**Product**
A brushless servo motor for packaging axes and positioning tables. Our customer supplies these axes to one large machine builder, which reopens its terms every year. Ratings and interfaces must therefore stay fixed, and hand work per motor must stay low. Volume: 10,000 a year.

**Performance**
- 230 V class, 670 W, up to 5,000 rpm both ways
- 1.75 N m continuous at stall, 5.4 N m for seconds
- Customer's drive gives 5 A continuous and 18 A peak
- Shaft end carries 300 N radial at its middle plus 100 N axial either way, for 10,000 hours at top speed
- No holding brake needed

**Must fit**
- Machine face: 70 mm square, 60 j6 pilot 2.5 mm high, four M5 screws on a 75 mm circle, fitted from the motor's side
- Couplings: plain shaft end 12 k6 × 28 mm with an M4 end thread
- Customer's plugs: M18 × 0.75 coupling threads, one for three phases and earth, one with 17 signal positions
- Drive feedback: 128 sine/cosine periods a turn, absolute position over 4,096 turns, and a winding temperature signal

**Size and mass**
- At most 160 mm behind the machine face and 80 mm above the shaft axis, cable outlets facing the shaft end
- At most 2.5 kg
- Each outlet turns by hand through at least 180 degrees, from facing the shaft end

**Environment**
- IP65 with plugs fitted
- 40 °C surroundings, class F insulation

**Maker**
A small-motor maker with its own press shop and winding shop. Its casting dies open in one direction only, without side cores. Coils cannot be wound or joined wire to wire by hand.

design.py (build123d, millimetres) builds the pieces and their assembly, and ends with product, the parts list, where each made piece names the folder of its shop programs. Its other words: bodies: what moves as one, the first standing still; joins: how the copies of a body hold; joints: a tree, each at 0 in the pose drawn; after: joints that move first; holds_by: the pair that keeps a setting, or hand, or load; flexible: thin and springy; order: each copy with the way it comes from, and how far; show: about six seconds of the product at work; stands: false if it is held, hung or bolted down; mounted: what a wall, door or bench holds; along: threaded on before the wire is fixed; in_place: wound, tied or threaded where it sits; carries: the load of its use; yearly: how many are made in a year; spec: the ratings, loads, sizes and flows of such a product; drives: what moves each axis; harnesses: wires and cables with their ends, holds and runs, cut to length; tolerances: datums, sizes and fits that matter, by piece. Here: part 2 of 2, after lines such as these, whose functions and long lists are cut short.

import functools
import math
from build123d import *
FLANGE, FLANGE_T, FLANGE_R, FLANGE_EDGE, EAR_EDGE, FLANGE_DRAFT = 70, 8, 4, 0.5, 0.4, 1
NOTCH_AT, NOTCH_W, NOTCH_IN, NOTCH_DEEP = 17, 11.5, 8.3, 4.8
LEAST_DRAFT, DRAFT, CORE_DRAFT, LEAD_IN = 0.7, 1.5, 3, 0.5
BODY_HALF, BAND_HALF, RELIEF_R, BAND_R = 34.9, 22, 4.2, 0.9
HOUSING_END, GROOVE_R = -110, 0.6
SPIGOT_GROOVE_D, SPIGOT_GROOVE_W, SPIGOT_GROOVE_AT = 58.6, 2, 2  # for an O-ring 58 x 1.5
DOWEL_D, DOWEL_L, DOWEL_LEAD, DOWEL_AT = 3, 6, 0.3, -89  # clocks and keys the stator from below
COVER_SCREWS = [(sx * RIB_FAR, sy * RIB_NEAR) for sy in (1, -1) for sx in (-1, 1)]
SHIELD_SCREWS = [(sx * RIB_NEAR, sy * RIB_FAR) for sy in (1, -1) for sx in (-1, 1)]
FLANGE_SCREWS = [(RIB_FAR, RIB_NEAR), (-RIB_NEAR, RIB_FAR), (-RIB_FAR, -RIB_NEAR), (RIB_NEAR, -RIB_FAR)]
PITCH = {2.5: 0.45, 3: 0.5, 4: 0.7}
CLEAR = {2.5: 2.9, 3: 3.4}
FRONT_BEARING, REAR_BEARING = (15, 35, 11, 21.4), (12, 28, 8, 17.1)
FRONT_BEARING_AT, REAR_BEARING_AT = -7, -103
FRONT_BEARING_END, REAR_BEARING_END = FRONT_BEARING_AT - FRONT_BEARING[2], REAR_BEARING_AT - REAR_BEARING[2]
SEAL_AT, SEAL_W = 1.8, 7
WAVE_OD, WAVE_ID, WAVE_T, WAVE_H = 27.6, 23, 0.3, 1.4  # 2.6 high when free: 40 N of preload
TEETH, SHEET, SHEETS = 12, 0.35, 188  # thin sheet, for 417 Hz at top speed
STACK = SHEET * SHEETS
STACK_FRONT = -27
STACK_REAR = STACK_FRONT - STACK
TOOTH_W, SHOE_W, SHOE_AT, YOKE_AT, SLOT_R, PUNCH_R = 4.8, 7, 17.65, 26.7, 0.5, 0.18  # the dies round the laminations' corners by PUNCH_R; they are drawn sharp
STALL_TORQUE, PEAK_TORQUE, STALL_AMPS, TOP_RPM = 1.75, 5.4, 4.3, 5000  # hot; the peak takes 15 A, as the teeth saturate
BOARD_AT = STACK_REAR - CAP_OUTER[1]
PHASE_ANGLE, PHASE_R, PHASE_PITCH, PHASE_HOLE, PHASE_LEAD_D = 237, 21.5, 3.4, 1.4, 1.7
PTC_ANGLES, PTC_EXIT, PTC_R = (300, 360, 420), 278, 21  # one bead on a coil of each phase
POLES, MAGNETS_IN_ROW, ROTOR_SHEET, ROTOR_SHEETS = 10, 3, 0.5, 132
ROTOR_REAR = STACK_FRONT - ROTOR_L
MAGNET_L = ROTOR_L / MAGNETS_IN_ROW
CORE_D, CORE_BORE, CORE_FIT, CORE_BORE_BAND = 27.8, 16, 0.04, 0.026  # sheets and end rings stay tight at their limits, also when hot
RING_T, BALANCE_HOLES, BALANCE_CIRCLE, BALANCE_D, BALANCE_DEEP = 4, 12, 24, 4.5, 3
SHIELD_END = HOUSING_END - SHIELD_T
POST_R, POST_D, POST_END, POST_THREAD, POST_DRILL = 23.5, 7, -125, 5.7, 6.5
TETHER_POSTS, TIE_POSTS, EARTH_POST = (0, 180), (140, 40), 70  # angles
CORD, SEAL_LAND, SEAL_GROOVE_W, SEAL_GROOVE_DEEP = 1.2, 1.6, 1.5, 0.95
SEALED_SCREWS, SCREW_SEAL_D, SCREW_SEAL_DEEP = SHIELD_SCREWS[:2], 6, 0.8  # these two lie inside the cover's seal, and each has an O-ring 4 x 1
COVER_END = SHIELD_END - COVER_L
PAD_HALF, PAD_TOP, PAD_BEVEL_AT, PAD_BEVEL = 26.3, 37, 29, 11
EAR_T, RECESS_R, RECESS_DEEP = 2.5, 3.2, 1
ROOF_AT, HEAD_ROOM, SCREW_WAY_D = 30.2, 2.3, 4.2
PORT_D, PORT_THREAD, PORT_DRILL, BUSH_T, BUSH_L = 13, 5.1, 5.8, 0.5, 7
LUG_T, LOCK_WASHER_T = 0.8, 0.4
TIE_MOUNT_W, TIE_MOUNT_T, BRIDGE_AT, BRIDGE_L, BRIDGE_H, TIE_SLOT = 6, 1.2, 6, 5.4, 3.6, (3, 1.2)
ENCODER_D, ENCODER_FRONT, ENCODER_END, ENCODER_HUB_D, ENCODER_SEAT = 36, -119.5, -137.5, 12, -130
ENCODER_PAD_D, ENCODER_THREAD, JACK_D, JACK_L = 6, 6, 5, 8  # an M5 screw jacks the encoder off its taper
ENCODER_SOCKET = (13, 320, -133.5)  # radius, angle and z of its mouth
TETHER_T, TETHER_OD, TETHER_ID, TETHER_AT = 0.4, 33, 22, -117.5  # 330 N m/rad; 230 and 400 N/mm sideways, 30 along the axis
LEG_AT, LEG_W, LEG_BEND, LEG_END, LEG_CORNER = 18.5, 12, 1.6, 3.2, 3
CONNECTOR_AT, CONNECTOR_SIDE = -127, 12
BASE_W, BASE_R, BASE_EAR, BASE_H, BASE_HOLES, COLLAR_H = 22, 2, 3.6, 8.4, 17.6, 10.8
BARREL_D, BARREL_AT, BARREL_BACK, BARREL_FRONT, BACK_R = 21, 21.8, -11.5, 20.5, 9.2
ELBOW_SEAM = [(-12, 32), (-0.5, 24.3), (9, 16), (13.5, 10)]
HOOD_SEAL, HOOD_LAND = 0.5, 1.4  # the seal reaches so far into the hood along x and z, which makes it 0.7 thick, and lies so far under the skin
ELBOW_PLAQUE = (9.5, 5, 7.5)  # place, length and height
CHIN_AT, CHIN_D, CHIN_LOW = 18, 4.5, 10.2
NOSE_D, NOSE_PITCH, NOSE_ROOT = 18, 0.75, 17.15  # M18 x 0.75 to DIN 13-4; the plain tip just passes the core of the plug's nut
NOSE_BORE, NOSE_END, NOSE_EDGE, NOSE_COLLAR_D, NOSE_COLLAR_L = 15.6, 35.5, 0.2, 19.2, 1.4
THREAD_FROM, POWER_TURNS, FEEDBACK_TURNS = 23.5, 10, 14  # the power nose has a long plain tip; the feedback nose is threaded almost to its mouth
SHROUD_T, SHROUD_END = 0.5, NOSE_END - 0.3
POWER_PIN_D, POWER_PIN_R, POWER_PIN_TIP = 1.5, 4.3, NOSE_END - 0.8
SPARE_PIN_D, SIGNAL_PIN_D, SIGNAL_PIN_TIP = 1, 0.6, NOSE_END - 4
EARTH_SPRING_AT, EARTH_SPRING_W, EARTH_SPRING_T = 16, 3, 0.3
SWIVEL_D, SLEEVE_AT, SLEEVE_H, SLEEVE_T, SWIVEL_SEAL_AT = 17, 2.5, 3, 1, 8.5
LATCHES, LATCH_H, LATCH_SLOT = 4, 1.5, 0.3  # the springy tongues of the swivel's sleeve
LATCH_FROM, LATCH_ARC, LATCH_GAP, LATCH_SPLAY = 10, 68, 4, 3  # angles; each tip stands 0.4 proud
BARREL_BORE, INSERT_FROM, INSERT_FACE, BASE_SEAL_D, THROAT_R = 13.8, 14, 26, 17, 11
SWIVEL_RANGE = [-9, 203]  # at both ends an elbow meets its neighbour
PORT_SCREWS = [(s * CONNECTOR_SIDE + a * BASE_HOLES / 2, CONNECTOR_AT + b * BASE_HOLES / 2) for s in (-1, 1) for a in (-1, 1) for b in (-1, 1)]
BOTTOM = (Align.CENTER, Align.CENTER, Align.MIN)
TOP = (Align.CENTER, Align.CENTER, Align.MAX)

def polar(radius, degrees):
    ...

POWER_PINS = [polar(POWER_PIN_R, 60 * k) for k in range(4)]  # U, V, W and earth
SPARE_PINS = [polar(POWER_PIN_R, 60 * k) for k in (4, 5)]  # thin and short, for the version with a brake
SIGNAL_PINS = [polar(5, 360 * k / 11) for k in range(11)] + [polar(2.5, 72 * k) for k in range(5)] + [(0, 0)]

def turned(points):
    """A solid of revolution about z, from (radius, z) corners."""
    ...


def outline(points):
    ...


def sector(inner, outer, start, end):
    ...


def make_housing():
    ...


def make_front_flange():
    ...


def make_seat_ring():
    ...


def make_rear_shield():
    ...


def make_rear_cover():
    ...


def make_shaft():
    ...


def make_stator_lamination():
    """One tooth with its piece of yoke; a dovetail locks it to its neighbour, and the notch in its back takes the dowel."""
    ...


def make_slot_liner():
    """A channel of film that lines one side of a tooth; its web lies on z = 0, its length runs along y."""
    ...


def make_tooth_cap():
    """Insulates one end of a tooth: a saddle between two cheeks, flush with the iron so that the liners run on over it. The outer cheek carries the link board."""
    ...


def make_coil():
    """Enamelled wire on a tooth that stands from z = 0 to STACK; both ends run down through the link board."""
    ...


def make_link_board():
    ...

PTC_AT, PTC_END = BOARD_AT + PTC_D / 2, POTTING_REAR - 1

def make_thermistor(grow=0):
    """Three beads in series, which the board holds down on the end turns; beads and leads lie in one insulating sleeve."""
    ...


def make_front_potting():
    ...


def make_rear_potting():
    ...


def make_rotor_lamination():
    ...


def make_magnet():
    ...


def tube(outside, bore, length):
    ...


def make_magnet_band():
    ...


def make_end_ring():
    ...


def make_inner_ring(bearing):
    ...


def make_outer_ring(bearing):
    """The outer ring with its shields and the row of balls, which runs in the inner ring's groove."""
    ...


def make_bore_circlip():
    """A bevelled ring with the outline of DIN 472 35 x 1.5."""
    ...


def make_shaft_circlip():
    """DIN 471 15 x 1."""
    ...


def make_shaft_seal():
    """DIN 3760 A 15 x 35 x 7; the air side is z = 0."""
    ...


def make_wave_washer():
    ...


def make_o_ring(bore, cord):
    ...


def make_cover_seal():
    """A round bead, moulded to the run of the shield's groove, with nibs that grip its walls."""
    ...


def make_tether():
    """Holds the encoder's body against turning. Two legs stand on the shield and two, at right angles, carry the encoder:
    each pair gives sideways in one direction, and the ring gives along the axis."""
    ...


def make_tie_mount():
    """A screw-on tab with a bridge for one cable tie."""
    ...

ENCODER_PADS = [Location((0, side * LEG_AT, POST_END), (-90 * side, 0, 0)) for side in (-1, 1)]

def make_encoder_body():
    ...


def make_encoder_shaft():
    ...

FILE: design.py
def make_connector_base():
    with BuildPart() as part:
        with BuildSketch():
            RectangleRounded(BASE_W, BASE_W, BASE_R)
        extrude(amount=BASE_H)
        fillet(part.edges().group_by(Axis.Z)[-1], 0.4)
        Cylinder(BARREL_D / 2 - 0.1, COLLAR_H, align=BOTTOM)
        with GridLocations(BASE_HOLES, BASE_HOLES, 2, 2):
            Hole(CLEAR[2.5] / 2)
        with BuildPart(mode=Mode.SUBTRACT):  # scoops for the screw heads
            with GridLocations(BASE_HOLES, BASE_HOLES, 2, 2):
                add(turned([(0, BASE_EAR), (2.4, BASE_EAR), (3.2, BASE_H - 2), (5, BASE_H + 0.1), (0, BASE_H + 0.1)]))
            Cylinder(BARREL_D / 2 - 0.05, 2 * COLLAR_H, mode=Mode.SUBTRACT)
        with Locations((0, 0, BASE_EAR)):
            with GridLocations(BASE_HOLES, BASE_HOLES, 2, 2):
                Cylinder(2.35, COLLAR_H, align=BOTTOM, mode=Mode.SUBTRACT)
        bore, groove, catch = SWIVEL_D / 2, (SWIVEL_D + SLEEVE_T) / 2, SLEEVE_AT + LATCH_H + LATCH_SLOT / 2
        add(turned([(0, 0), (PORT_D / 2, 0), (PORT_D / 2, 1.5), (bore, 1.5), (bore, SLEEVE_AT), (groove, SLEEVE_AT), (groove, catch), (bore, catch),
                    (bore, COLLAR_H - 1), (bore + LEAD_IN, COLLAR_H), (0, COLLAR_H)]), mode=Mode.SUBTRACT)
        add(tube(BASE_SEAL_D + 1.4, BASE_SEAL_D - 1.4, 0.8), mode=Mode.SUBTRACT)
    return part.part


def elbow_shell(under=0):
    """The elbow's outside, or what lies under its skin by that much."""
    radius, foot = BARREL_D / 2 - under, COLLAR_H + 0.1
    with BuildPart() as part:
        with BuildSketch(Plane.YZ.offset(BARREL_BACK - 1)):
            with Locations((0, BARREL_AT)):
                Circle(radius)
        extrude(amount=BARREL_FRONT - BARREL_BACK + 1)
        fillet(part.edges().sort_by(Axis.X)[-1], 0.8)
        with BuildSketch(Plane.XY.offset(foot)) as plan:  # the skirt runs forward into a chin
            side = radius - 0.2
            add(outline([(BARREL_BACK + 0.2 + under, -side), (3, -side), (BARREL_FRONT - 1.5, under - 3), (BARREL_FRONT - 1.5, 3 - under), (3, side), (BARREL_BACK + 0.2 + under, side)]))
            fillet(plan.vertices().group_by(Axis.X)[1], BARREL_D / 2)
            fillet(plan.vertices().group_by(Axis.X)[0], BACK_R - under)
        extrude(amount=BARREL_AT - foot)
        with BuildSketch():  # the rounded back
            with Locations((BARREL_BACK + under, 0)):
                RectangleRounded(2 * NOSE_END, 2 * radius + 0.2, BACK_R - under, align=(Align.MIN, Align.CENTER))
        extrude(amount=2 * BARREL_AT, mode=Mode.INTERSECT)
    return part.part


BARREL = Location((0, 0, BARREL_AT), (0, 90, 0)) * Rot(0, 0, 90)  # z along the barrel, y up


@functools.cache
def elbow_halves():
    """The whole elbow, and the room behind its slanted seam; the hood comes off there so that the leads can be laid in."""
    neck, groove, seal = SWIVEL_D / 2 - 0.04, (SWIVEL_D - SLEEVE_T) / 2, SWIVEL_D / 2 - 0.8
    with BuildPart() as seam:
        with BuildSketch(Plane.XZ):
            add(outline(ELBOW_SEAM + [(x + 0.3, z + 0.3) for x, z in reversed(ELBOW_SEAM)]))
        extrude(amount=BARREL_D, both=True)
        add(elbow_shell(0.3), mode=Mode.SUBTRACT)
    with BuildPart() as part:
        add(elbow_shell())
        add(seam.part, mode=Mode.SUBTRACT)
        with BuildSketch(Plane.XZ):
            with Locations((ELBOW_PLAQUE[0], BARREL_AT)):
                RectangleRounded(*ELBOW_PLAQUE[1:], 0.6)
        extrude(amount=BARREL_D / 2 + 0.1, both=True)
        add(turned([(0, 1.6), (neck - 0.4, 1.6), (neck, 2.2), (neck, SLEEVE_AT), (groove, SLEEVE_AT), (groove, SLEEVE_AT + SLEEVE_H), (neck, SLEEVE_AT + SLEEVE_H),
                    (neck, SWIVEL_SEAL_AT - 0.7), (seal, SWIVEL_SEAL_AT - 0.7), (seal, SWIVEL_SEAL_AT + 0.7), (neck, SWIVEL_SEAL_AT + 0.7), (neck, COLLAR_H + 1), (0, COLLAR_H + 1)]))
        Cylinder(PORT_D / 2, BARREL_AT, align=BOTTOM, mode=Mode.SUBTRACT)
        with Locations(BARREL):
            add(turned([(0, -PORT_D / 2 - 0.3), (BARREL_BORE / 2 - 2, -PORT_D / 2 - 0.3), (BARREL_BORE / 2, -4), (BARREL_BORE / 2, INSERT_FROM), (NOSE_D / 2, INSERT_FROM), (NOSE_D / 2, NOSE_END), (0, NOSE_END)]), mode=Mode.SUBTRACT)
        with BuildSketch(Plane.XY.offset(BARREL_AT - THROAT_R)):  # a rounded throat for the leads
            Circle(PORT_D / 2 - 0.1)
        revolve(axis=Axis((THROAT_R, 0, BARREL_AT - THROAT_R), (0, 1, 0)), revolution_arc=90, mode=Mode.SUBTRACT)
    with BuildPart() as behind:
        with BuildSketch(Plane.XZ):
            add(outline([(x + 0.15, z + 0.15) for x, z in ELBOW_SEAM] + [(ELBOW_SEAM[-1][0], 0), (ELBOW_SEAM[0][0], 0)]))
        extrude(amount=BARREL_D, both=True)
    return part.part, behind.part


def make_connector_elbow():
    whole, behind = elbow_halves()
    with BuildPart() as part:
        add(whole)
        add(behind, mode=Mode.INTERSECT)
    return part.part


@functools.cache
def hood_rebate():
    """The room for the seal in the hood's seam; the metal outside it still meets the elbow and carries the earth."""
    behind = elbow_halves()[1]
    with BuildPart() as part:
        add(elbow_shell(HOOD_LAND))
        add(Pos(HOOD_SEAL, 0, HOOD_SEAL) * behind, mode=Mode.INTERSECT)
    return part.part


def make_hood_seal():
    """A flat frame round the leads' way, which the hood presses on to the elbow."""
    whole, behind = elbow_halves()
    with BuildPart() as part:
        add(whole)
        add(behind, mode=Mode.SUBTRACT)
        add(hood_rebate(), mode=Mode.INTERSECT)
    return part.part


def make_connector_hood():
    whole, behind = elbow_halves()
    with BuildPart() as part:
        with Locations((CHIN_AT, 0, CHIN_LOW)):
            Cylinder(CHIN_D / 2, 2.5, align=BOTTOM)
        fillet(part.edges().sort_by(Axis.Z)[0], 0.6)
        add(whole)
        add(behind, mode=Mode.SUBTRACT)
        add(hood_rebate(), mode=Mode.SUBTRACT)
    return part.part


def nose(turns):
    """A thin shell with a collar, so many turns of thread and a plain tip. The thread is drawn as rings"""
    bore, crest, root, collar = NOSE_BORE / 2, NOSE_D / 2, NOSE_ROOT / 2, NOSE_COLLAR_D / 2
    collar_end = BARREL_FRONT + NOSE_COLLAR_L
    thread = [(r, THREAD_FROM + (k + share) * NOSE_PITCH) for k in range(turns) for r, share in ((crest, 1 / 3), (crest, 2 / 3), (root, 1))]
    with BuildPart() as part:
        add(turned([(bore, INSERT_FROM), (crest, INSERT_FROM), (crest, BARREL_FRONT), (collar, BARREL_FRONT), (collar, collar_end), (crest, collar_end + collar - crest),
                    (crest, THREAD_FROM - NOSE_PITCH / 3), (root, THREAD_FROM), *thread, (root, NOSE_END - NOSE_EDGE), (root - NOSE_EDGE, NOSE_END), (bore, NOSE_END)]))
    return part.part


def make_power_nose():
    return nose(POWER_TURNS)


def make_feedback_nose():
    return nose(FEEDBACK_TURNS)


def make_earth_spring():
    """Bonds the power insert's earth pin to the metal shell."""
    bore = NOSE_BORE / 2
    with BuildPart() as part:
        with BuildSketch(Plane.XY.offset(EARTH_SPRING_AT)):
            add(sector(bore - EARTH_SPRING_T, bore + 0.04, 120, 240))
            with Locations(POWER_PINS[3]):
                Rectangle(bore - POWER_PIN_R - 0.1, EARTH_SPRING_T, align=(Align.MAX, Align.CENTER))
                Circle(POWER_PIN_D / 2 + EARTH_SPRING_T)
                Circle(POWER_PIN_D / 2 - 0.02, mode=Mode.SUBTRACT)
        extrude(amount=EARTH_SPRING_W)
    return part.part


def insert(pins, pin_d):
    """The contact carrier, with a thin shroud and a key that lets the plug in one way only; it seats on the hood's shoulder."""
    outside, inside = NOSE_BORE / 2, NOSE_BORE / 2 - SHROUD_T
    with BuildPart() as part:
        add(turned([(0, INSERT_FROM), (outside, INSERT_FROM), (outside, SHROUD_END), (inside, SHROUD_END), (inside, INSERT_FACE), (0, INSERT_FACE)]))
        with Locations((0, inside - 0.3, INSERT_FACE)):
            Box(1.5, 1.2, NOSE_END - INSERT_FACE - 1, align=BOTTOM)
        with Locations(*[(x, y, INSERT_FACE) for x, y in pins]):
            Hole(pin_d / 2)
    return part.part


def make_power_insert():
    with BuildPart() as part:
        add(insert(POWER_PINS, POWER_PIN_D))
        with Locations(*[(x, y, INSERT_FACE) for x, y in SPARE_PINS]):
            Hole(SPARE_PIN_D / 2)
        add(make_earth_spring(), mode=Mode.SUBTRACT)
    return part.part


def make_feedback_insert():
    return insert(SIGNAL_PINS, SIGNAL_PIN_D)


def make_dowel():
    """ISO 2338."""
    with BuildPart() as part:
        Cylinder(DOWEL_D / 2, DOWEL_L, align=BOTTOM)
        chamfer(part.edges().filter_by(GeomType.CIRCLE), DOWEL_LEAD)
    return part.part


def make_pin(d, tip):
    with BuildPart() as part:
        Cylinder(d / 2, tip - INSERT_FROM, align=BOTTOM)
        fillet(part.edges().sort_by(Axis.Z)[-1], 0.4 * d)
    return part.part


def make_port_bush():
    """Lines a port so that the leads do not chafe; the connector's base holds its rim in the port's chamfer."""
    port, bore = PORT_D / 2, PORT_D / 2 - BUSH_T
    with BuildPart() as part:
        add(turned([(bore, -BUSH_L), (port, -BUSH_L), (port, -LEAD_IN), (port + LEAD_IN, 0), (bore, 0)]))
        fillet(part.edges().filter_by(GeomType.CIRCLE).group_by(SortBy.RADIUS)[0], 0.3)
    return part.part


def make_swivel_sleeve():
    """A slit ring in the groove of the elbow's neck. Its band is squeezed between neck and base, and gives the friction;
    its tongues lie back as the elbow goes in, and spring out into the base's groove."""
    floor, bore = (SWIVEL_D - SLEEVE_T) / 2, SWIVEL_D / 2
    with BuildPart() as part:
        add(tube(SWIVEL_D, SWIVEL_D - SLEEVE_T - 0.08, SLEEVE_H))
        with BuildSketch():
            with PolarLocations(0, LATCHES, LATCH_FROM):
                add(sector(floor - SLEEVE_T, bore + SLEEVE_T, 0, LATCH_ARC + LATCH_GAP))
        extrude(amount=LATCH_H + LATCH_SLOT, mode=Mode.SUBTRACT)
        with BuildSketch():
            with PolarLocations(0, LATCHES, LATCH_FROM):
                add(sector(floor, bore, -LATCH_GAP, LATCH_ARC).rotate(Axis((floor, 0, 0), (0, 0, 1)), -LATCH_SPLAY))
        extrude(amount=LATCH_H)
        Box(SWIVEL_D, 1, 3 * SLEEVE_H, align=(Align.MIN, Align.CENTER, Align.CENTER), mode=Mode.SUBTRACT)
    return part.part


def make_cap_screw(size, length):
    """ISO 4762."""
    head, key = {2.5: (4.5, 2), 3: (5.5, 2.5), 4: (7, 3)}[size]
    with BuildPart() as part:
        Cylinder(head / 2, size, align=BOTTOM)
        chamfer(part.edges().sort_by(Axis.Z)[-1], size / 10)
        Cylinder(size / 2, length, align=TOP)
        with BuildSketch(Plane.XY.offset(size)):
            RegularPolygon(key / 2, 6, major_radius=False)
        extrude(amount=-0.55 * size, mode=Mode.SUBTRACT)
    return part.part


def make_lock_washer():
    """DIN 6798 A 3.2, pressed flat."""
    with BuildPart() as part:
        add(tube(6, 3.2, LOCK_WASHER_T))
        with PolarLocations(3, 9):
            Box(1.6, 0.4, 2, mode=Mode.SUBTRACT)
    return part.part


def make_button_screw(length):
    """ISO 7380 M3."""
    with BuildPart() as part:
        add(turned([(0, -length), (1.5, -length), (1.5, 0), (2.85, 0), (2.85, 0.25), (2.6, 0.65), (2, 1.2), (1.2, 1.65), (0, 1.65)]))
        with BuildSketch(Plane.XY.offset(1.65)):
            RegularPolygon(1, 6, major_radius=False)
        extrude(amount=-1.1, mode=Mode.SUBTRACT)
    return part.part


# Places in the product: the shaft runs along +x, half a flange above the floor.
AXIS_HEIGHT = FLANGE / 2
MOTOR = Plane((0, 0, AXIS_HEIGHT), x_dir=(0, 1, 0), z_dir=(1, 0, 0)).location
FLIP = Rot(180, 0, 0)
TOOTH_PLACES = [MOTOR * Rot(0, 0, 360 * k / TEETH) * Pos(0, 0, STACK_REAR) for k in range(TEETH)]
TIE_MOUNTS = [MOTOR * Rot(0, 0, angle) * Pos(POST_R, 0, POST_END) * Rot(0, 0, side * 100) * FLIP for angle, side in zip(TIE_POSTS, (1, -1))]
POWER, FEEDBACK = CONNECTORS = [Pos(CONNECTOR_AT, side * CONNECTOR_SIDE, AXIS_HEIGHT + PAD_TOP) for side in (-1, 1)]


def at(z, x=0, y=0):
    return MOTOR * Pos(x, y, z)


if __name__ == "__main__":
    stator_lamination, rotor_lamination, slot_liner, tooth_cap, coil = make_stator_lamination(), make_rotor_lamination(), make_slot_liner(), make_tooth_cap(), make_coil()
    magnet, end_ring = make_magnet(), make_end_ring()
    base, elbow, hood = make_connector_base(), make_connector_elbow(), make_connector_hood()
    assembly = Compound(children=[
        MOTOR * make_housing(),  # Housing-1
        MOTOR * make_front_flange(),  # Front flange-1
        MOTOR * make_rear_shield(),  # Rear shield-1
        MOTOR * make_seat_ring(),  # Seat ring-1
        MOTOR * make_rear_cover(),  # Rear cover-1
        *[tooth * Pos(0, 0, k * SHEET) * stator_lamination for tooth in TOOTH_PLACES for k in range(SHEETS)],  # Stator lamination
        *[tooth * Pos(SHOE_AT, side * TOOTH_W / 2, STACK / 2) * Rot(-90 * side, 0, 0) * slot_liner for tooth in TOOTH_PLACES for side in (1, -1)],  # Slot liner
        *[tooth * end * tooth_cap for tooth in TOOTH_PLACES for end in (Pos(0, 0, STACK), FLIP)],  # Tooth cap
        *[tooth * coil for tooth in TOOTH_PLACES],  # Coil
        MOTOR * make_thermistor(),  # Thermistor-1
        at(BOARD_AT) * Rot(0, 180, 0) * make_link_board(),  # Link board-1
        at(STACK_FRONT) * make_front_potting(),  # Front potting-1
        at(STACK_REAR) * FLIP * make_rear_potting(),  # Rear potting-1
        at(DOWEL_AT, 0, -BODY_HALF) * Rot(-90, 0, 0) * make_dowel(),  # Stator dowel-1
        MOTOR * make_shaft(),  # Shaft-1
        *[at(STACK_FRONT - (k + 1) * ROTOR_SHEET) * rotor_lamination for k in range(ROTOR_SHEETS)],  # Rotor lamination
        *[at(ROTOR_REAR + row * MAGNET_L) * Rot(0, 0, 360 * k / POLES) * magnet for row in range(MAGNETS_IN_ROW) for k in range(POLES)],  # Magnet
        *[place * end_ring for place in (at(STACK_FRONT), at(ROTOR_REAR) * FLIP)],  # End ring
        at(ROTOR_REAR - RING_T / 2) * make_magnet_band(),  # Magnet band-1
        at(FRONT_BEARING_END) * make_inner_ring(FRONT_BEARING),  # Front bearing inner-1
        at(FRONT_BEARING_END) * make_outer_ring(FRONT_BEARING),  # Front bearing outer-1
        at(REAR_BEARING_END) * make_inner_ring(REAR_BEARING),  # Rear bearing inner-1
        at(REAR_BEARING_END) * make_outer_ring(REAR_BEARING),  # Rear bearing outer-1
        at(FRONT_BEARING_AT) * make_bore_circlip(),  # Bore circlip-1
        at(FRONT_BEARING_AT) * make_shaft_circlip(),  # Shaft circlip-1
        at(SEAL_AT) * make_shaft_seal(),  # Shaft seal-1
        at(REAR_BEARING_END - WAVE_H) * make_wave_washer(),  # Wave washer-1
        *[at(z) * make_o_ring(58, 1.5) for z in (-FLANGE_T - SPIGOT_GROOVE_AT, HOUSING_END + SPIGOT_GROOVE_AT)],  # Spigot seal
        *[at(-NOTCH_DEEP, x, y) * make_cap_screw(3, 10) for x, y in FLANGE_SCREWS],  # Flange screw
        *[at(HOUSING_END - SCREW_SEAL_DEEP / 2, x, y) * make_o_ring(4, 1) for x, y in SEALED_SCREWS],  # Screw seal
        at(SHIELD_END + SEAL_GROOVE_DEEP / 2) * make_cover_seal(),  # Cover seal-1
        *[at(SHIELD_END, x, y) * FLIP * make_button_screw(10) for x, y in SHIELD_SCREWS],  # Shield screw
        MOTOR * make_encoder_body(),  # Encoder body-1
        MOTOR * make_encoder_shaft(),  # Encoder shaft-1
        at(ENCODER_SEAT) * FLIP * make_cap_screw(4, 30),  # Centre screw-1
        at(TETHER_AT) * FLIP * make_tether(),  # Tether-1
        *[MOTOR * pad * Pos(0, 0, TETHER_T) * make_cap_screw(2.5, 5) for pad in ENCODER_PADS],  # Encoder screw
        *[at(POST_END - TETHER_T, side * POST_R) * FLIP * make_button_screw(5) for side in (-1, 1)],  # Tether screw
        *[place * make_tie_mount() for place in TIE_MOUNTS],  # Tie mount
        *[place * Pos(0, 0, TIE_MOUNT_T) * make_button_screw(6) for place in TIE_MOUNTS],  # Tie mount screw
        at(POST_END - LUG_T, *polar(POST_R, EARTH_POST)) * FLIP * make_lock_washer(),  # Earth lock washer-1
        at(POST_END - LUG_T - LOCK_WASHER_T, *polar(POST_R, EARTH_POST)) * FLIP * make_button_screw(6),  # Earth screw-1
        *[at(SHIELD_END - EAR_T, x, y) * FLIP * make_cap_screw(3, 12) for x, y in COVER_SCREWS[:2]],  # Short cover screw
        *[at(COVER_END + RECESS_DEEP, x, y) * FLIP * make_cap_screw(3, 40) for x, y in COVER_SCREWS[2:]],  # Long cover screw
        *[place * make_port_bush() for place in CONNECTORS],  # Port bush
        *[place * base for place in CONNECTORS],  # Connector base
        *[place * Pos(0, 0, 0.4) * make_o_ring(BASE_SEAL_D - 1, 1) for place in CONNECTORS],  # Base seal
        *[at(z, x, PAD_TOP + BASE_EAR) * Rot(-90, 0, 0) * make_cap_screw(2.5, 8) for x, z in PORT_SCREWS],  # Connector screw
        *[place * Pos(0, 0, SLEEVE_AT) * make_swivel_sleeve() for place in CONNECTORS],  # Swivel sleeve
        *[place * Pos(0, 0, SWIVEL_SEAL_AT) * make_o_ring(SWIVEL_D - 1.8, 1) for place in CONNECTORS],  # Swivel seal
        *[place * elbow for place in CONNECTORS],  # Connector elbow
        *[place * hood for place in CONNECTORS],  # Connector hood
        *[place * make_hood_seal() for place in CONNECTORS],  # Hood seal
        POWER * BARREL * make_power_nose(),  # Power connector nose-1
        FEEDBACK * BARREL * make_feedback_nose(),  # Feedback connector nose-1
        POWER * BARREL * make_power_insert(),  # Power insert-1
        POWER * BARREL * make_earth_spring(),  # Earth spring-1
        FEEDBACK * BARREL * make_feedback_insert(),  # Feedback insert-1
        *[POWER * BARREL * Pos(x, y, INSERT_FROM) * make_pin(POWER_PIN_D, POWER_PIN_TIP) for x, y in POWER_PINS],  # Power pin
        *[POWER * BARREL * Pos(x, y, INSERT_FROM) * make_pin(SPARE_PIN_D, SIGNAL_PIN_TIP) for x, y in SPARE_PINS],  # Spare pin
        *[FEEDBACK * BARREL * Pos(x, y, INSERT_FROM) * make_pin(SIGNAL_PIN_D, SIGNAL_PIN_TIP) for x, y in SIGNAL_PINS],  # Feedback pin
    ])


def copies(piece, first, last):
    return [f"{piece}-{k}" for k in range(first, last + 1)]


def spot(radius, angle, z):
    """A point of the product, by its radius and angle about the shaft."""
    return list(at(z, *polar(radius, angle)).position)


def way(angle):
    return [0, *polar(1, angle)]


def put(names, side=None, travel=None):
    names = [names] if isinstance(names, str) else names
    return {"put": names, "from": side, "travel": travel} if side else {"put": names}


FRONT, REAR, ABOVE, BELOW = [1, 0, 0], [-1, 0, 0], [0, 0, 1], [0, 0, -1]
TOOTH_STACKS = [copies("Stator lamination", k * SHEETS + 1, (k + 1) * SHEETS) for k in range(TEETH)]
ROTOR_STACK = copies("Rotor lamination", 1, ROTOR_SHEETS)
MAGNET_ROWS = [copies("Magnet", row * POLES + 1, (row + 1) * POLES) for row in range(MAGNETS_IN_ROW)]
ELBOWS = [[f"Connector elbow-{k}", f"Swivel seal-{k}"] for k in (1, 2)]
HOODS = [
    ["Connector hood-1", "Hood seal-1", "Power connector nose-1", "Power insert-1", "Earth spring-1", *copies("Power pin", 1, len(POWER_PINS)), *copies("Spare pin", 1, len(SPARE_PINS))],
    ["Connector hood-2", "Hood seal-2", "Feedback connector nose-1", "Feedback insert-1", *copies("Feedback pin", 1, len(SIGNAL_PINS))],
]
LOCKED_SCREWS = {
    "Housing-1": [*copies("Flange screw", 1, 4), *copies("Shield screw", 1, 4), *copies("Short cover screw", 1, 2), *copies("Long cover screw", 1, 2)],
    "Rear cover-1": copies("Connector screw", 1, 8), "Rear shield-1": [*copies("Tether screw", 1, 2), *copies("Tie mount screw", 1, 2)],
    "Encoder body-1": copies("Encoder screw", 1, 2), "Shaft-1": ["Centre screw-1"],
}


def tooth_steps(k):
    stack, angle = TOOTH_STACKS[k], 360 * k / TEETH
    return {"group": f"tooth {k + 1}", "steps": [
        put(stack[0]), *[put(sheet, FRONT, 2) for sheet in stack[1:]],
        put(f"Slot liner-{2 * k + 1}", way(angle + 90), 10), put(f"Slot liner-{2 * k + 2}", way(angle - 90), 10),
        put(f"Tooth cap-{2 * k + 1}", FRONT, 10), put(f"Tooth cap-{2 * k + 2}", REAR, 10),
        {"put": [f"Coil-{k + 1}"], "in_place": "wound"},
    ]}


def tooth_joins(k):
    """The sheets are baked together by their bonding varnish; resin bonds liners, caps and coil."""
    stack, coil = TOOTH_STACKS[k], f"Coil-{k + 1}"
    return [
        *[[a, b, "glue"] for a, b in zip(stack, stack[1:])],
        *[[f"Slot liner-{2 * k + n}", coil, "glue"] for n in (1, 2)],
        [f"Tooth cap-{2 * k + 1}", stack[-1], "glue"], [f"Tooth cap-{2 * k + 2}", stack[0], "glue"],
        [f"Tooth cap-{2 * k + 1}", "Front potting-1", "glue"], [f"Tooth cap-{2 * k + 2}", "Rear potting-1", "glue"],
        [stack[0], "Rear potting-1", "glue"], [coil, "Link board-1", "solder"],
    ]


def down_the_elbow(connector):
    """The leads' way from the back of the insert on to the swivel's axis, where they take up its turn as twist."""
    return [list((connector * Pos(x, 0, z)).position) for x, z in ((5, BARREL_AT), (0, BARREL_AT - 7), (0, 5))]


def under_port(connector):
    return list((connector * Pos(0, 0, ROOF_AT - PAD_TOP)).position)


def insert_end(connector, kind, pins):
    """The leads end in crimp contacts that latch into the insert."""
    return {"on": f"{kind} connector nose-1", "drawn": f"{kind} insert-1", "by": f"M17 {len(pins)}", "at": list((connector * BARREL * Pos(0, 0, INSERT_FROM)).position), "out": REAR, "fitted_in_place": True}


def coupling_thread(turns):
    """It takes the nut of the drive's plug, which is no part of the motor."""
    return [{"male": True, "d": NOSE_D, "pitch": NOSE_PITCH, "from": [0, 0, THREAD_FROM], "to": [0, 0, THREAD_FROM + turns * NOSE_PITCH]}]


def tie(number, bundle):
    """An ETFE tie that holds a bundle of that diameter on a mount's bridge."""
    mount = TIE_MOUNTS[number - 1]
    return {"tie": f"Tie mount-{number}", "at": list((mount * Pos(BRIDGE_AT, 0, BRIDGE_H + bundle / 2)).position), "along": list(mount.x_axis.direction), "after": "Earth screw-1"}


LEAD_R, LEAD_AT, SPLAY_AT = 22.5, -131, -114  # the leads run round the encoder, and part behind the shield's window
PHASE_LEADS = {"U": "brown", "V": "black", "W": "blue"}
ENCODER_LEADS = {"US": "red", "GND": "blue", "SIN+": "white", "SIN-": "brown", "COS+": "pink", "COS-": "black", "DATA+": "grey", "DATA-": "green"}
PAINT = "#22242a paint"
RECEPTACLE = "swivel elbow receptacle with flange and sealed hood seam, coupling thread M18 x 0.75, 630 V 14 A power insert with earth bonded to the shell, or 17-pin signal insert"
ENCODER = "optical multi-turn sine/cosine motor encoder 36 mm, 128 periods, 4096 turns, taper shaft with M5 jack-off thread, 7-12 V 60 mA"
FRONT_BEARING_TYPE, REAR_BEARING_TYPE = ({"bought": f"deep groove ball bearing {size} 2Z C3, polyurea grease for 160 C", "material": "bearing steel 100Cr6", "finish": "steel"} for size in (6202, 6001))
EPOXY = {"bought": "ceramic-filled epoxy potting resin, class F", "material": "epoxy resin", "finish": "#8a5a2b plastic"}

product = {
    "name": "Brushless servo motor, 70 mm flange",
    "yearly": 10000,
    "pieces": {
        "Housing": {"folder": "housing", "material": "aluminium 6063-T6", "finish": PAINT},
        "Front flange": {"folder": "front_flange", "material": "aluminium A380", "finish": PAINT},
        "Rear shield": {"folder": "rear_shield", "material": "aluminium A380", "finish": PAINT},
        "Seat ring": {"folder": "seat_ring", "material": "steel C45", "finish": "steel"},
        "Rear cover": {"folder": "rear_cover", "material": "aluminium A380", "finish": PAINT},
        "Stator lamination": {"folder": "stator_lamination", "material": "electrical steel M270-35A", "finish": "steel"},
        "Slot liner": {"folder": "slot_liner", "material": "PET", "finish": "white plastic"},  # the true grade is class F aramid-polyester-aramid laminate (NMN)
        "Tooth cap": {"folder": "tooth_cap", "material": "PPS-GF40", "finish": "black plastic"},
        "Coil": {"folder": "coil", "material": "copper", "finish": "copper", "flexible": True},  # enamelled, with only its two ends stripped
        "Link board": {"folder": "link_board", "material": "FR4", "finish": "green plastic"},  # the true grade is polyimide-glass laminate for at least 155 C, as class F asks
        "Shaft": {"folder": "shaft", "material": "steel C45", "finish": "blackened steel"},
        "Rotor lamination": {"folder": "rotor_lamination", "material": "electrical steel M400-50A", "finish": "steel"},
        "End ring": {"folder": "end_ring", "material": "brass C360", "finish": "brass"},
        "Tether": {"folder": "tether", "material": "stainless spring steel 301", "finish": "stainless steel"},
        "Cover seal": {"folder": "cover_seal", "material": "rubber FKM", "finish": "black rubber"},
        "Thermistor": {"bought": "triple PTC thermistor DIN 44082, 150 C, sleeved for reinforced insulation (4 kV test), with AWG26 PTFE leads", "finish": "blue plastic", "grams": 0.5},
        "Stator dowel": {"bought": "ISO2338 3x6"},
        "Front potting": {**EPOXY, "grams": 14},
        "Rear potting": {**EPOXY, "grams": 19},
        "Magnet": {"bought": "NdFeB N42SH loaf magnet 22 x 7.3 x 2.8, nickel-plated", "finish": "nickel", "grams": 3.2},
        "Magnet band": {"bought": "aramid roving wetted with epoxy", "material": "aramid", "finish": "#c9a93c plastic", "grams": 2.4,
                        "flexible": True},  # limp while it is wound and stiff once cured
        # Both bearings are shielded and greased for life, with C3 clearance for the tight, warm shaft; balls and shields are one piece with the outer ring
        "Front bearing inner": FRONT_BEARING_TYPE,
        "Front bearing outer": FRONT_BEARING_TYPE,
        "Rear bearing inner": REAR_BEARING_TYPE,
        "Rear bearing outer": REAR_BEARING_TYPE,
        "Bore circlip": {"bought": "bevelled bore circlip 35 x 1.5, 15 degree flank", "material": "spring steel", "finish": "blackened spring steel", "grams": 3.3, "flexible": True},
        "Shaft circlip": {"bought": "shaft circlip DIN 471 15 x 1, groove 14.3 x 1.1", "material": "spring steel", "finish": "blackened spring steel", "grams": 0.7, "flexible": True},
        "Shaft seal": {"bought": "rotary shaft seal 15 x 35 x 7, type A, FKM", "material": "rubber FKM", "finish": "black rubber", "grams": 11},
        "Wave washer": {"bought": "wave spring washer for bearing 6001, 27.6 x 23 x 0.3, 40 N", "material": "spring steel", "finish": "bright steel", "grams": 0.4, "flexible": True},
        "Spigot seal": {"bought": "ORING 58x1.5", "material": "rubber FKM"},
        "Screw seal": {"bought": "ORING 4x1", "material": "rubber FKM"},
        "Base seal": {"bought": "ORING 16x1", "material": "rubber FKM"},
        "Port bush": {"bought": "nylon cable bush 13 x 12 x 7", "material": "nylon PA66", "finish": "white plastic", "grams": 0.2},
        "Encoder body": {"bought": ENCODER, "finish": "aluminium", "grams": 55, "threads": [
            {"male": False, "d": 2.5, "pitch": PITCH[2.5], "from": [0, side * LEG_AT, POST_END], "to": [0, side * (LEG_AT - ENCODER_THREAD), POST_END]} for side in (-1, 1)]},
        "Encoder shaft": {"bought": ENCODER, "material": "stainless steel 303", "finish": "stainless steel", "grams": 15},  # the M4 centre screw passes clear through the jack-off thread
        "Tie mount": {"bought": "screw-on cable tie mount M3, PEEK, for an ETFE tie 2.5 wide", "material": "PEEK", "finish": "#b8a888 plastic", "grams": 0.2},
        "Connector base": {"bought": RECEPTACLE, "material": "zinc", "finish": PAINT, "grams": 12},
        "Connector elbow": {"bought": RECEPTACLE, "material": "zinc", "finish": PAINT, "grams": 25},
        "Connector hood": {"bought": RECEPTACLE, "material": "zinc", "finish": PAINT, "grams": 17},
        "Earth spring": {"bought": RECEPTACLE, "material": "phosphor bronze", "finish": "nickel", "grams": 0.1, "flexible": True},
        "Power connector nose": {"bought": RECEPTACLE, "material": "brass C360", "finish": "nickel", "grams": 11, "threads": coupling_thread(POWER_TURNS)},
        "Feedback connector nose": {"bought": RECEPTACLE, "material": "brass C360", "finish": "nickel", "grams": 11, "threads": coupling_thread(FEEDBACK_TURNS)},
        "Swivel sleeve": {"bought": RECEPTACLE, "material": "acetal (POM)", "finish": "white plastic", "grams": 0.2, "flexible": True},
        "Swivel seal": {"bought": RECEPTACLE, "material": "rubber FKM", "finish": "black rubber", "grams": 0.1},
        "Hood seal": {"bought": RECEPTACLE, "material": "rubber FKM", "finish": "black rubber", "grams": 0.2},
        "Power insert": {"bought": RECEPTACLE, "material": "PBT-GF30 V0", "finish": "#7a2c1c plastic", "grams": 4},
        "Feedback insert": {"bought": RECEPTACLE, "material": "PBT-GF30 V0", "finish": "#6b5a32 plastic", "grams": 4},
        "Power pin": {"bought": RECEPTACLE, "material": "brass C360", "finish": "gold", "grams": 0.3},
        "Spare pin": {"bought": RECEPTACLE, "material": "brass C360", "finish": "gold", "grams": 0.1},
        "Feedback pin": {"bought": RECEPTACLE, "material": "brass C360", "finish": "gold", "grams": 0.05},
        "Flange screw": {"bought": "ISO4762 M3x10", "finish": "blackened steel"},
        "Shield screw": {"bought": "ISO7380 M3x10"},
        "Centre screw": {"bought": "ISO4762 M4x30"},
        "Encoder screw": {"bought": "ISO4762 M2.5x5"},
        "Tether screw": {"bought": "ISO7380 M3x5"},
        "Tie mount screw": {"bought": "ISO7380 M3x6"},
        "Earth lock washer": {"bought": "serrated lock washer DIN 6798 A 3.2", "material": "spring steel", "finish": "zinc steel", "grams": 0.06},
        "Earth screw": {"bought": "ISO7380 M3x6"},
        "Short cover screw": {"bought": "ISO4762 M3x12", "finish": "blackened steel"},
        "Long cover screw": {"bought": "ISO4762 M3x40", "finish": "blackened steel"},
        "Connector screw": {"bought": "ISO4762 M2.5x8", "finish": "blackened steel"},
    },
    "tolerances": {
        "Rotor lamination": {"features": [{"at": [0, CORE_BORE / 2, ROTOR_SHEET / 2], "size": [-CORE_BORE_BAND, CORE_BORE_BAND]}]},
        "End ring": {"features": [{"at": [0, CORE_BORE / 2, RING_T / 2], "size": "JS7"}]},
    },

    "bodies": {
        "stator": ["Housing-1"],
        "rotor": ["Shaft-1", *ROTOR_STACK, *sum(MAGNET_ROWS, []), "End ring-1", "End ring-2", "Magnet band-1", "Front bearing inner-1", "Rear bearing inner-1",
                  "Shaft circlip-1", "Encoder shaft-1", "Centre screw-1"],
        "power elbow": ELBOWS[0] + HOODS[0],
        "feedback elbow": ELBOWS[1] + HOODS[1],
    },
    "joins": [
        *[join for k in range(TEETH) for join in tooth_joins(k)],
        # The housing is also shrunk on the ring of teeth, which no single tooth's join can say
        ["Front potting-1", "Housing-1", "glue"], ["Rear potting-1", "Housing-1", "glue"], ["Thermistor-1", "Rear potting-1", "glue"],
        ["Stator dowel-1", "Housing-1", "press"],  # the potting resin fills the notch and seals the dowel from inside
        ["Front bearing outer-1", "Front flange-1", "glue"],  # retaining compound for 175 C keeps the ring from creeping
        ["Rear shield-1", "Seat ring-1", "overmould"],
        ["Shaft seal-1", "Front flange-1", "press"],
        *[[name, "Shaft-1", "press"] for name in [*ROTOR_STACK, "End ring-1", "End ring-2", "Front bearing inner-1", "Rear bearing inner-1"]],
        # Each magnet is also bonded to its seat across 44 sheets, which no join of two pieces can say
        *[[name, "Magnet band-1", "glue"] for name in [*sum(MAGNET_ROWS, []), "End ring-1", "End ring-2"]],
        *[[screw, seat, "glue"] for seat, screws in LOCKED_SCREWS.items() for screw in screws],  # medium thread lock, which a key undoes
    ],
    "joints": [
        {"name": "shaft", "type": "hinge", "on": "stator", "moves": "rotor", "at": [0, 0, AXIS_HEIGHT], "axis": FRONT},
        {"name": "power swivel", "type": "hinge", "on": "stator", "moves": "power elbow", "at": list(POWER.position), "axis": [0, 0, -1],
         "range": SWIVEL_RANGE, "holds_by": ["Swivel sleeve-1", "Connector elbow-1"]},
        {"name": "feedback swivel", "type": "hinge", "on": "stator", "moves": "feedback elbow", "at": list(FEEDBACK.position), "axis": ABOVE,
         "range": SWIVEL_RANGE, "holds_by": ["Swivel sleeve-2", "Connector elbow-2"]},
    ],
    "drives": [{"joint": "shaft", "by": ["Coil-1", "Magnet-1"], "rated": STALL_TORQUE, "peak": PEAK_TORQUE, "speed": 6 * TOP_RPM, "brake": False}],
    # Supply: a separate drive, which also makes the safe stop; the motor has no brake and no fan.
    # Phases U, V, W: 230 V class, 4.3 A at stall and 15 A for seconds, by PTFE leads that are soldered into the link board and potted with it.
    # The sequence U, V, W turns the shaft clockwise as seen on its end (IEC 60034-8), the way in which the encoder counts up.
    # Earth: to the power connector's shell by its spring, and to a post of the shield; on to cover, housing and flange through unpainted joint faces and screws.
    # Encoder: 7 to 12 V and 60 mA from the drive, with sine, cosine and RS-485 pairs, by the feedback leads.
    # Thermistors: by their own leads, which touch no copper of the board, to the feedback connector and the drive's temperature input.
    # All leads are fixed and tied down while the cover is off. Their crimped contacts are drawn up through its ports as it goes on, and then latched into the inserts.
    "harnesses": [
        {"name": "Power leads", "after": "Connector hood-1",
         "ends": {"pins": insert_end(POWER, "Power", POWER_PINS + SPARE_PINS),
                  **{phase: {"board": "Link board-1", "ref": f"J{k}", "out": REAR, "after": "Link board-1"} for k, phase in enumerate(PHASE_LEADS, 1)},
                  "earth": {"on": "Earth screw-1", "by": "ring M3", "at": spot(POST_R, EARTH_POST, POST_END), "out": way(EARTH_POST + 95), "row": REAR, "after": "Earth screw-1"}},
         "holds": {"fork": {"at": list((POWER * Pos(0, 0, -2)).position), "along": ABOVE}, "tie": tie(1, 4), "splay": {"at": spot(LEAD_R, PHASE_ANGLE, SPLAY_AT), "along": FRONT}},
         "runs": [{"via": ["pins", 36, *down_the_elbow(POWER), "fork"], "cover": "sleeve"},
                  {"via": ["fork", 29, under_port(POWER), "tie", 43, spot(LEAD_R, 190, LEAD_AT), spot(LEAD_R, 215, LEAD_AT + 3), "splay"], "cover": "sleeve"},
                  ["splay", 12, "U"], ["splay", 13, "V"], ["splay", 13, "W"], ["fork", 15, "earth"]],
         "wires": [*[[phase, f"pins.{k}", f"{phase}.1", f"0.75 mm2 PTFE 600 V {colour}", STALL_AMPS] for k, (phase, colour) in enumerate(PHASE_LEADS.items(), 1)],
                   ["PE", "pins.4", "earth.1", "0.75 mm2 PTFE 600 V green-yellow"]]},
        {"name": "Feedback leads", "after": "Connector hood-2",
         "ends": {"pins": insert_end(FEEDBACK, "Feedback", SIGNAL_PINS),
                  "encoder": {"on": "Encoder body-1", "by": "JST GH 8", "at": spot(*ENCODER_SOCKET), "out": way(ENCODER_SOCKET[1]), "row": way(ENCODER_SOCKET[1] + 90), "after": "Earth screw-1"},
                  "sensor": {"on": "Thermistor-1", "by": "lead", "at": spot(PTC_R, PTC_EXIT, PTC_END), "out": REAR, "row": way(PTC_EXIT + 90), "pitch": 0.9}},
         "holds": {"fork": {"at": spot(LEAD_R + 1, 0, LEAD_AT), "along": BELOW}, "tie": tie(2, 3.3)},
         "runs": [{"via": ["pins", 69, *down_the_elbow(FEEDBACK), under_port(FEEDBACK), "tie", 11, "fork"], "cover": "twisted"},
                  {"via": ["fork", 18, "encoder"], "cover": "twisted"},
                  {"via": ["fork", 48, spot(LEAD_R, 320, POST_END), spot(PTC_R, PTC_EXIT, SHIELD_END), "sensor"], "cover": "sleeve"}],
         "wires": [*[[net, f"pins.{k}", f"encoder.{k}", f"AWG26 PTFE {colour}", 0.06] for k, (net, colour) in enumerate(ENCODER_LEADS.items(), 1)],
                   ["PTC+", "pins.13", "sensor.1", "AWG26 PTFE 600 V orange", 0.01], ["PTC-", "pins.14", "sensor.2", "AWG26 PTFE 600 V violet", 0.01]]},
    ],
    "order": [
        *[tooth_steps(k) for k in range(TEETH)],
        {"group": "wound stator", "steps": [
            put("@tooth 1"), *[put(f"@tooth {k + 1}", REAR, 95) for k in range(1, TEETH)],
            put("Thermistor-1", REAR, 15), put("Link board-1", REAR, 15),
        ]},
        {"group": "rotor", "steps": [
            put("Shaft-1"), put("End ring-1", REAR, 95), *[put(sheet, REAR, 90) for sheet in ROTOR_STACK],
            *[put(row, REAR, 90) for row in reversed(MAGNET_ROWS)], put("End ring-2", REAR, 25),
            {"put": ["Magnet band-1"], "in_place": "wound"},  # the rotor is then cured, balanced to G2.5 with putty in both end rings, and magnetised
            put(["Rear bearing inner-1", "Rear bearing outer-1"], REAR, 20), put(["Front bearing inner-1", "Front bearing outer-1"], FRONT, 55),
            put("Shaft circlip-1", FRONT, 45),
        ]},
        {"group": "flange", "steps": [put("Front flange-1"), put("Spigot seal-1", REAR, 20)]},
        {"group": "shield", "steps": [
            put("Seat ring-1"), put("Rear shield-1", REAR, 15),  # the shield is cast round the ring
            put("Spigot seal-2", FRONT, 15), put(copies("Screw seal", 1, 2), FRONT, 15), put("Wave washer-1", FRONT, 15),
        ]},
        {"group": "encoder", "steps": [
            put(["Encoder body-1", "Encoder shaft-1"]), put("Tether-1", FRONT, 20), put("Encoder screw-1", BELOW, 15), put("Encoder screw-2", ABOVE, 15),
        ]},
        put("Housing-1"), put("Stator dowel-1", BELOW, 15),
        put("@wound stator", REAR, 100),  # with the housing at 180 C, which opens it by 0.22; the notch under the leads rides on the dowel
        {"put": ["Front potting-1", "Rear potting-1"], "in_place": "poured"},  # one fill under vacuum round a mandrel; the resin in slots and notches is left out
        put("@flange", FRONT, 20), put(copies("Flange screw", 1, 4), FRONT, 25),
        put("@shield", REAR, 20), put(copies("Shield screw", 1, 4), REAR, 30),
        # The rotor goes in between two centres, the rear one reaching through the shield, so that its magnets cannot pull it on to the teeth.
        put("@rotor", FRONT, 125), put("Bore circlip-1", FRONT, 45),
        put("@encoder", REAR, 25), put("Centre screw-1", REAR, 45), put(copies("Tether screw", 1, 2), REAR, 30),
        # The commutation offset is stored in the encoder at the final test.
        put(copies("Tie mount", 1, 2), REAR, 20), put(copies("Tie mount screw", 1, 2), REAR, 25),
        put("Earth lock washer-1", REAR, 20), put("Earth screw-1", REAR, 25),
        put("Cover seal-1", REAR, 30),
        {"group": "cover", "steps": [put("Rear cover-1"), put(copies("Port bush", 1, 2), ABOVE, 15)]}, put("@cover", REAR, 50),
        put(copies("Short cover screw", 1, 2) + copies("Long cover screw", 1, 2), REAR, 45),
        # Each receptacle comes as a base that is screwed on, an elbow that latches into it, and a hood that is slid on last.
        put(copies("Base seal", 1, 2), ABOVE, 10), put(copies("Connector base", 1, 2), ABOVE, 20), put(copies("Connector screw", 1, 8), ABOVE, 25),
        *[put([f"Swivel sleeve-{k}", *elbow], ABOVE, 35) for k, elbow in enumerate(ELBOWS, 1)],
        *[put(hood, FRONT, 35) for hood in HOODS],
        put("Shaft seal-1", FRONT, 40),
    ],
    "show": [
        {"move": {"shaft": 90}, "seconds": 0.6}, {"move": {"shaft": -90}, "seconds": 0.8},
        {"move": {"power swivel": 120, "feedback swivel": 120}, "seconds": 1.2},
        {"move": {"power swivel": 0, "feedback swivel": 0}, "seconds": 1.2},
        {"move": {"shaft": 1440}, "seconds": 2.4, "steady": True},
    ],
    "stands": False,
    "mounted": ["Front flange-1"],
    "carries": [{"on": ["Shaft-1"], "newtons": 300}],
    "spec": {"grams": 2200, "volts": 230, "watts": 670, "ip": 65, "mates": [["Front flange-1", "PCD 75"], ["Shaft-1", "M4"], ["Power connector nose-1", f"M{NOSE_D}x{NOSE_PITCH}"], ["Feedback connector nose-1", f"M{NOSE_D}x{NOSE_PITCH}"]],
             "loads": [{"joint": "shaft", "newton_metres": PEAK_TORQUE}]},
}
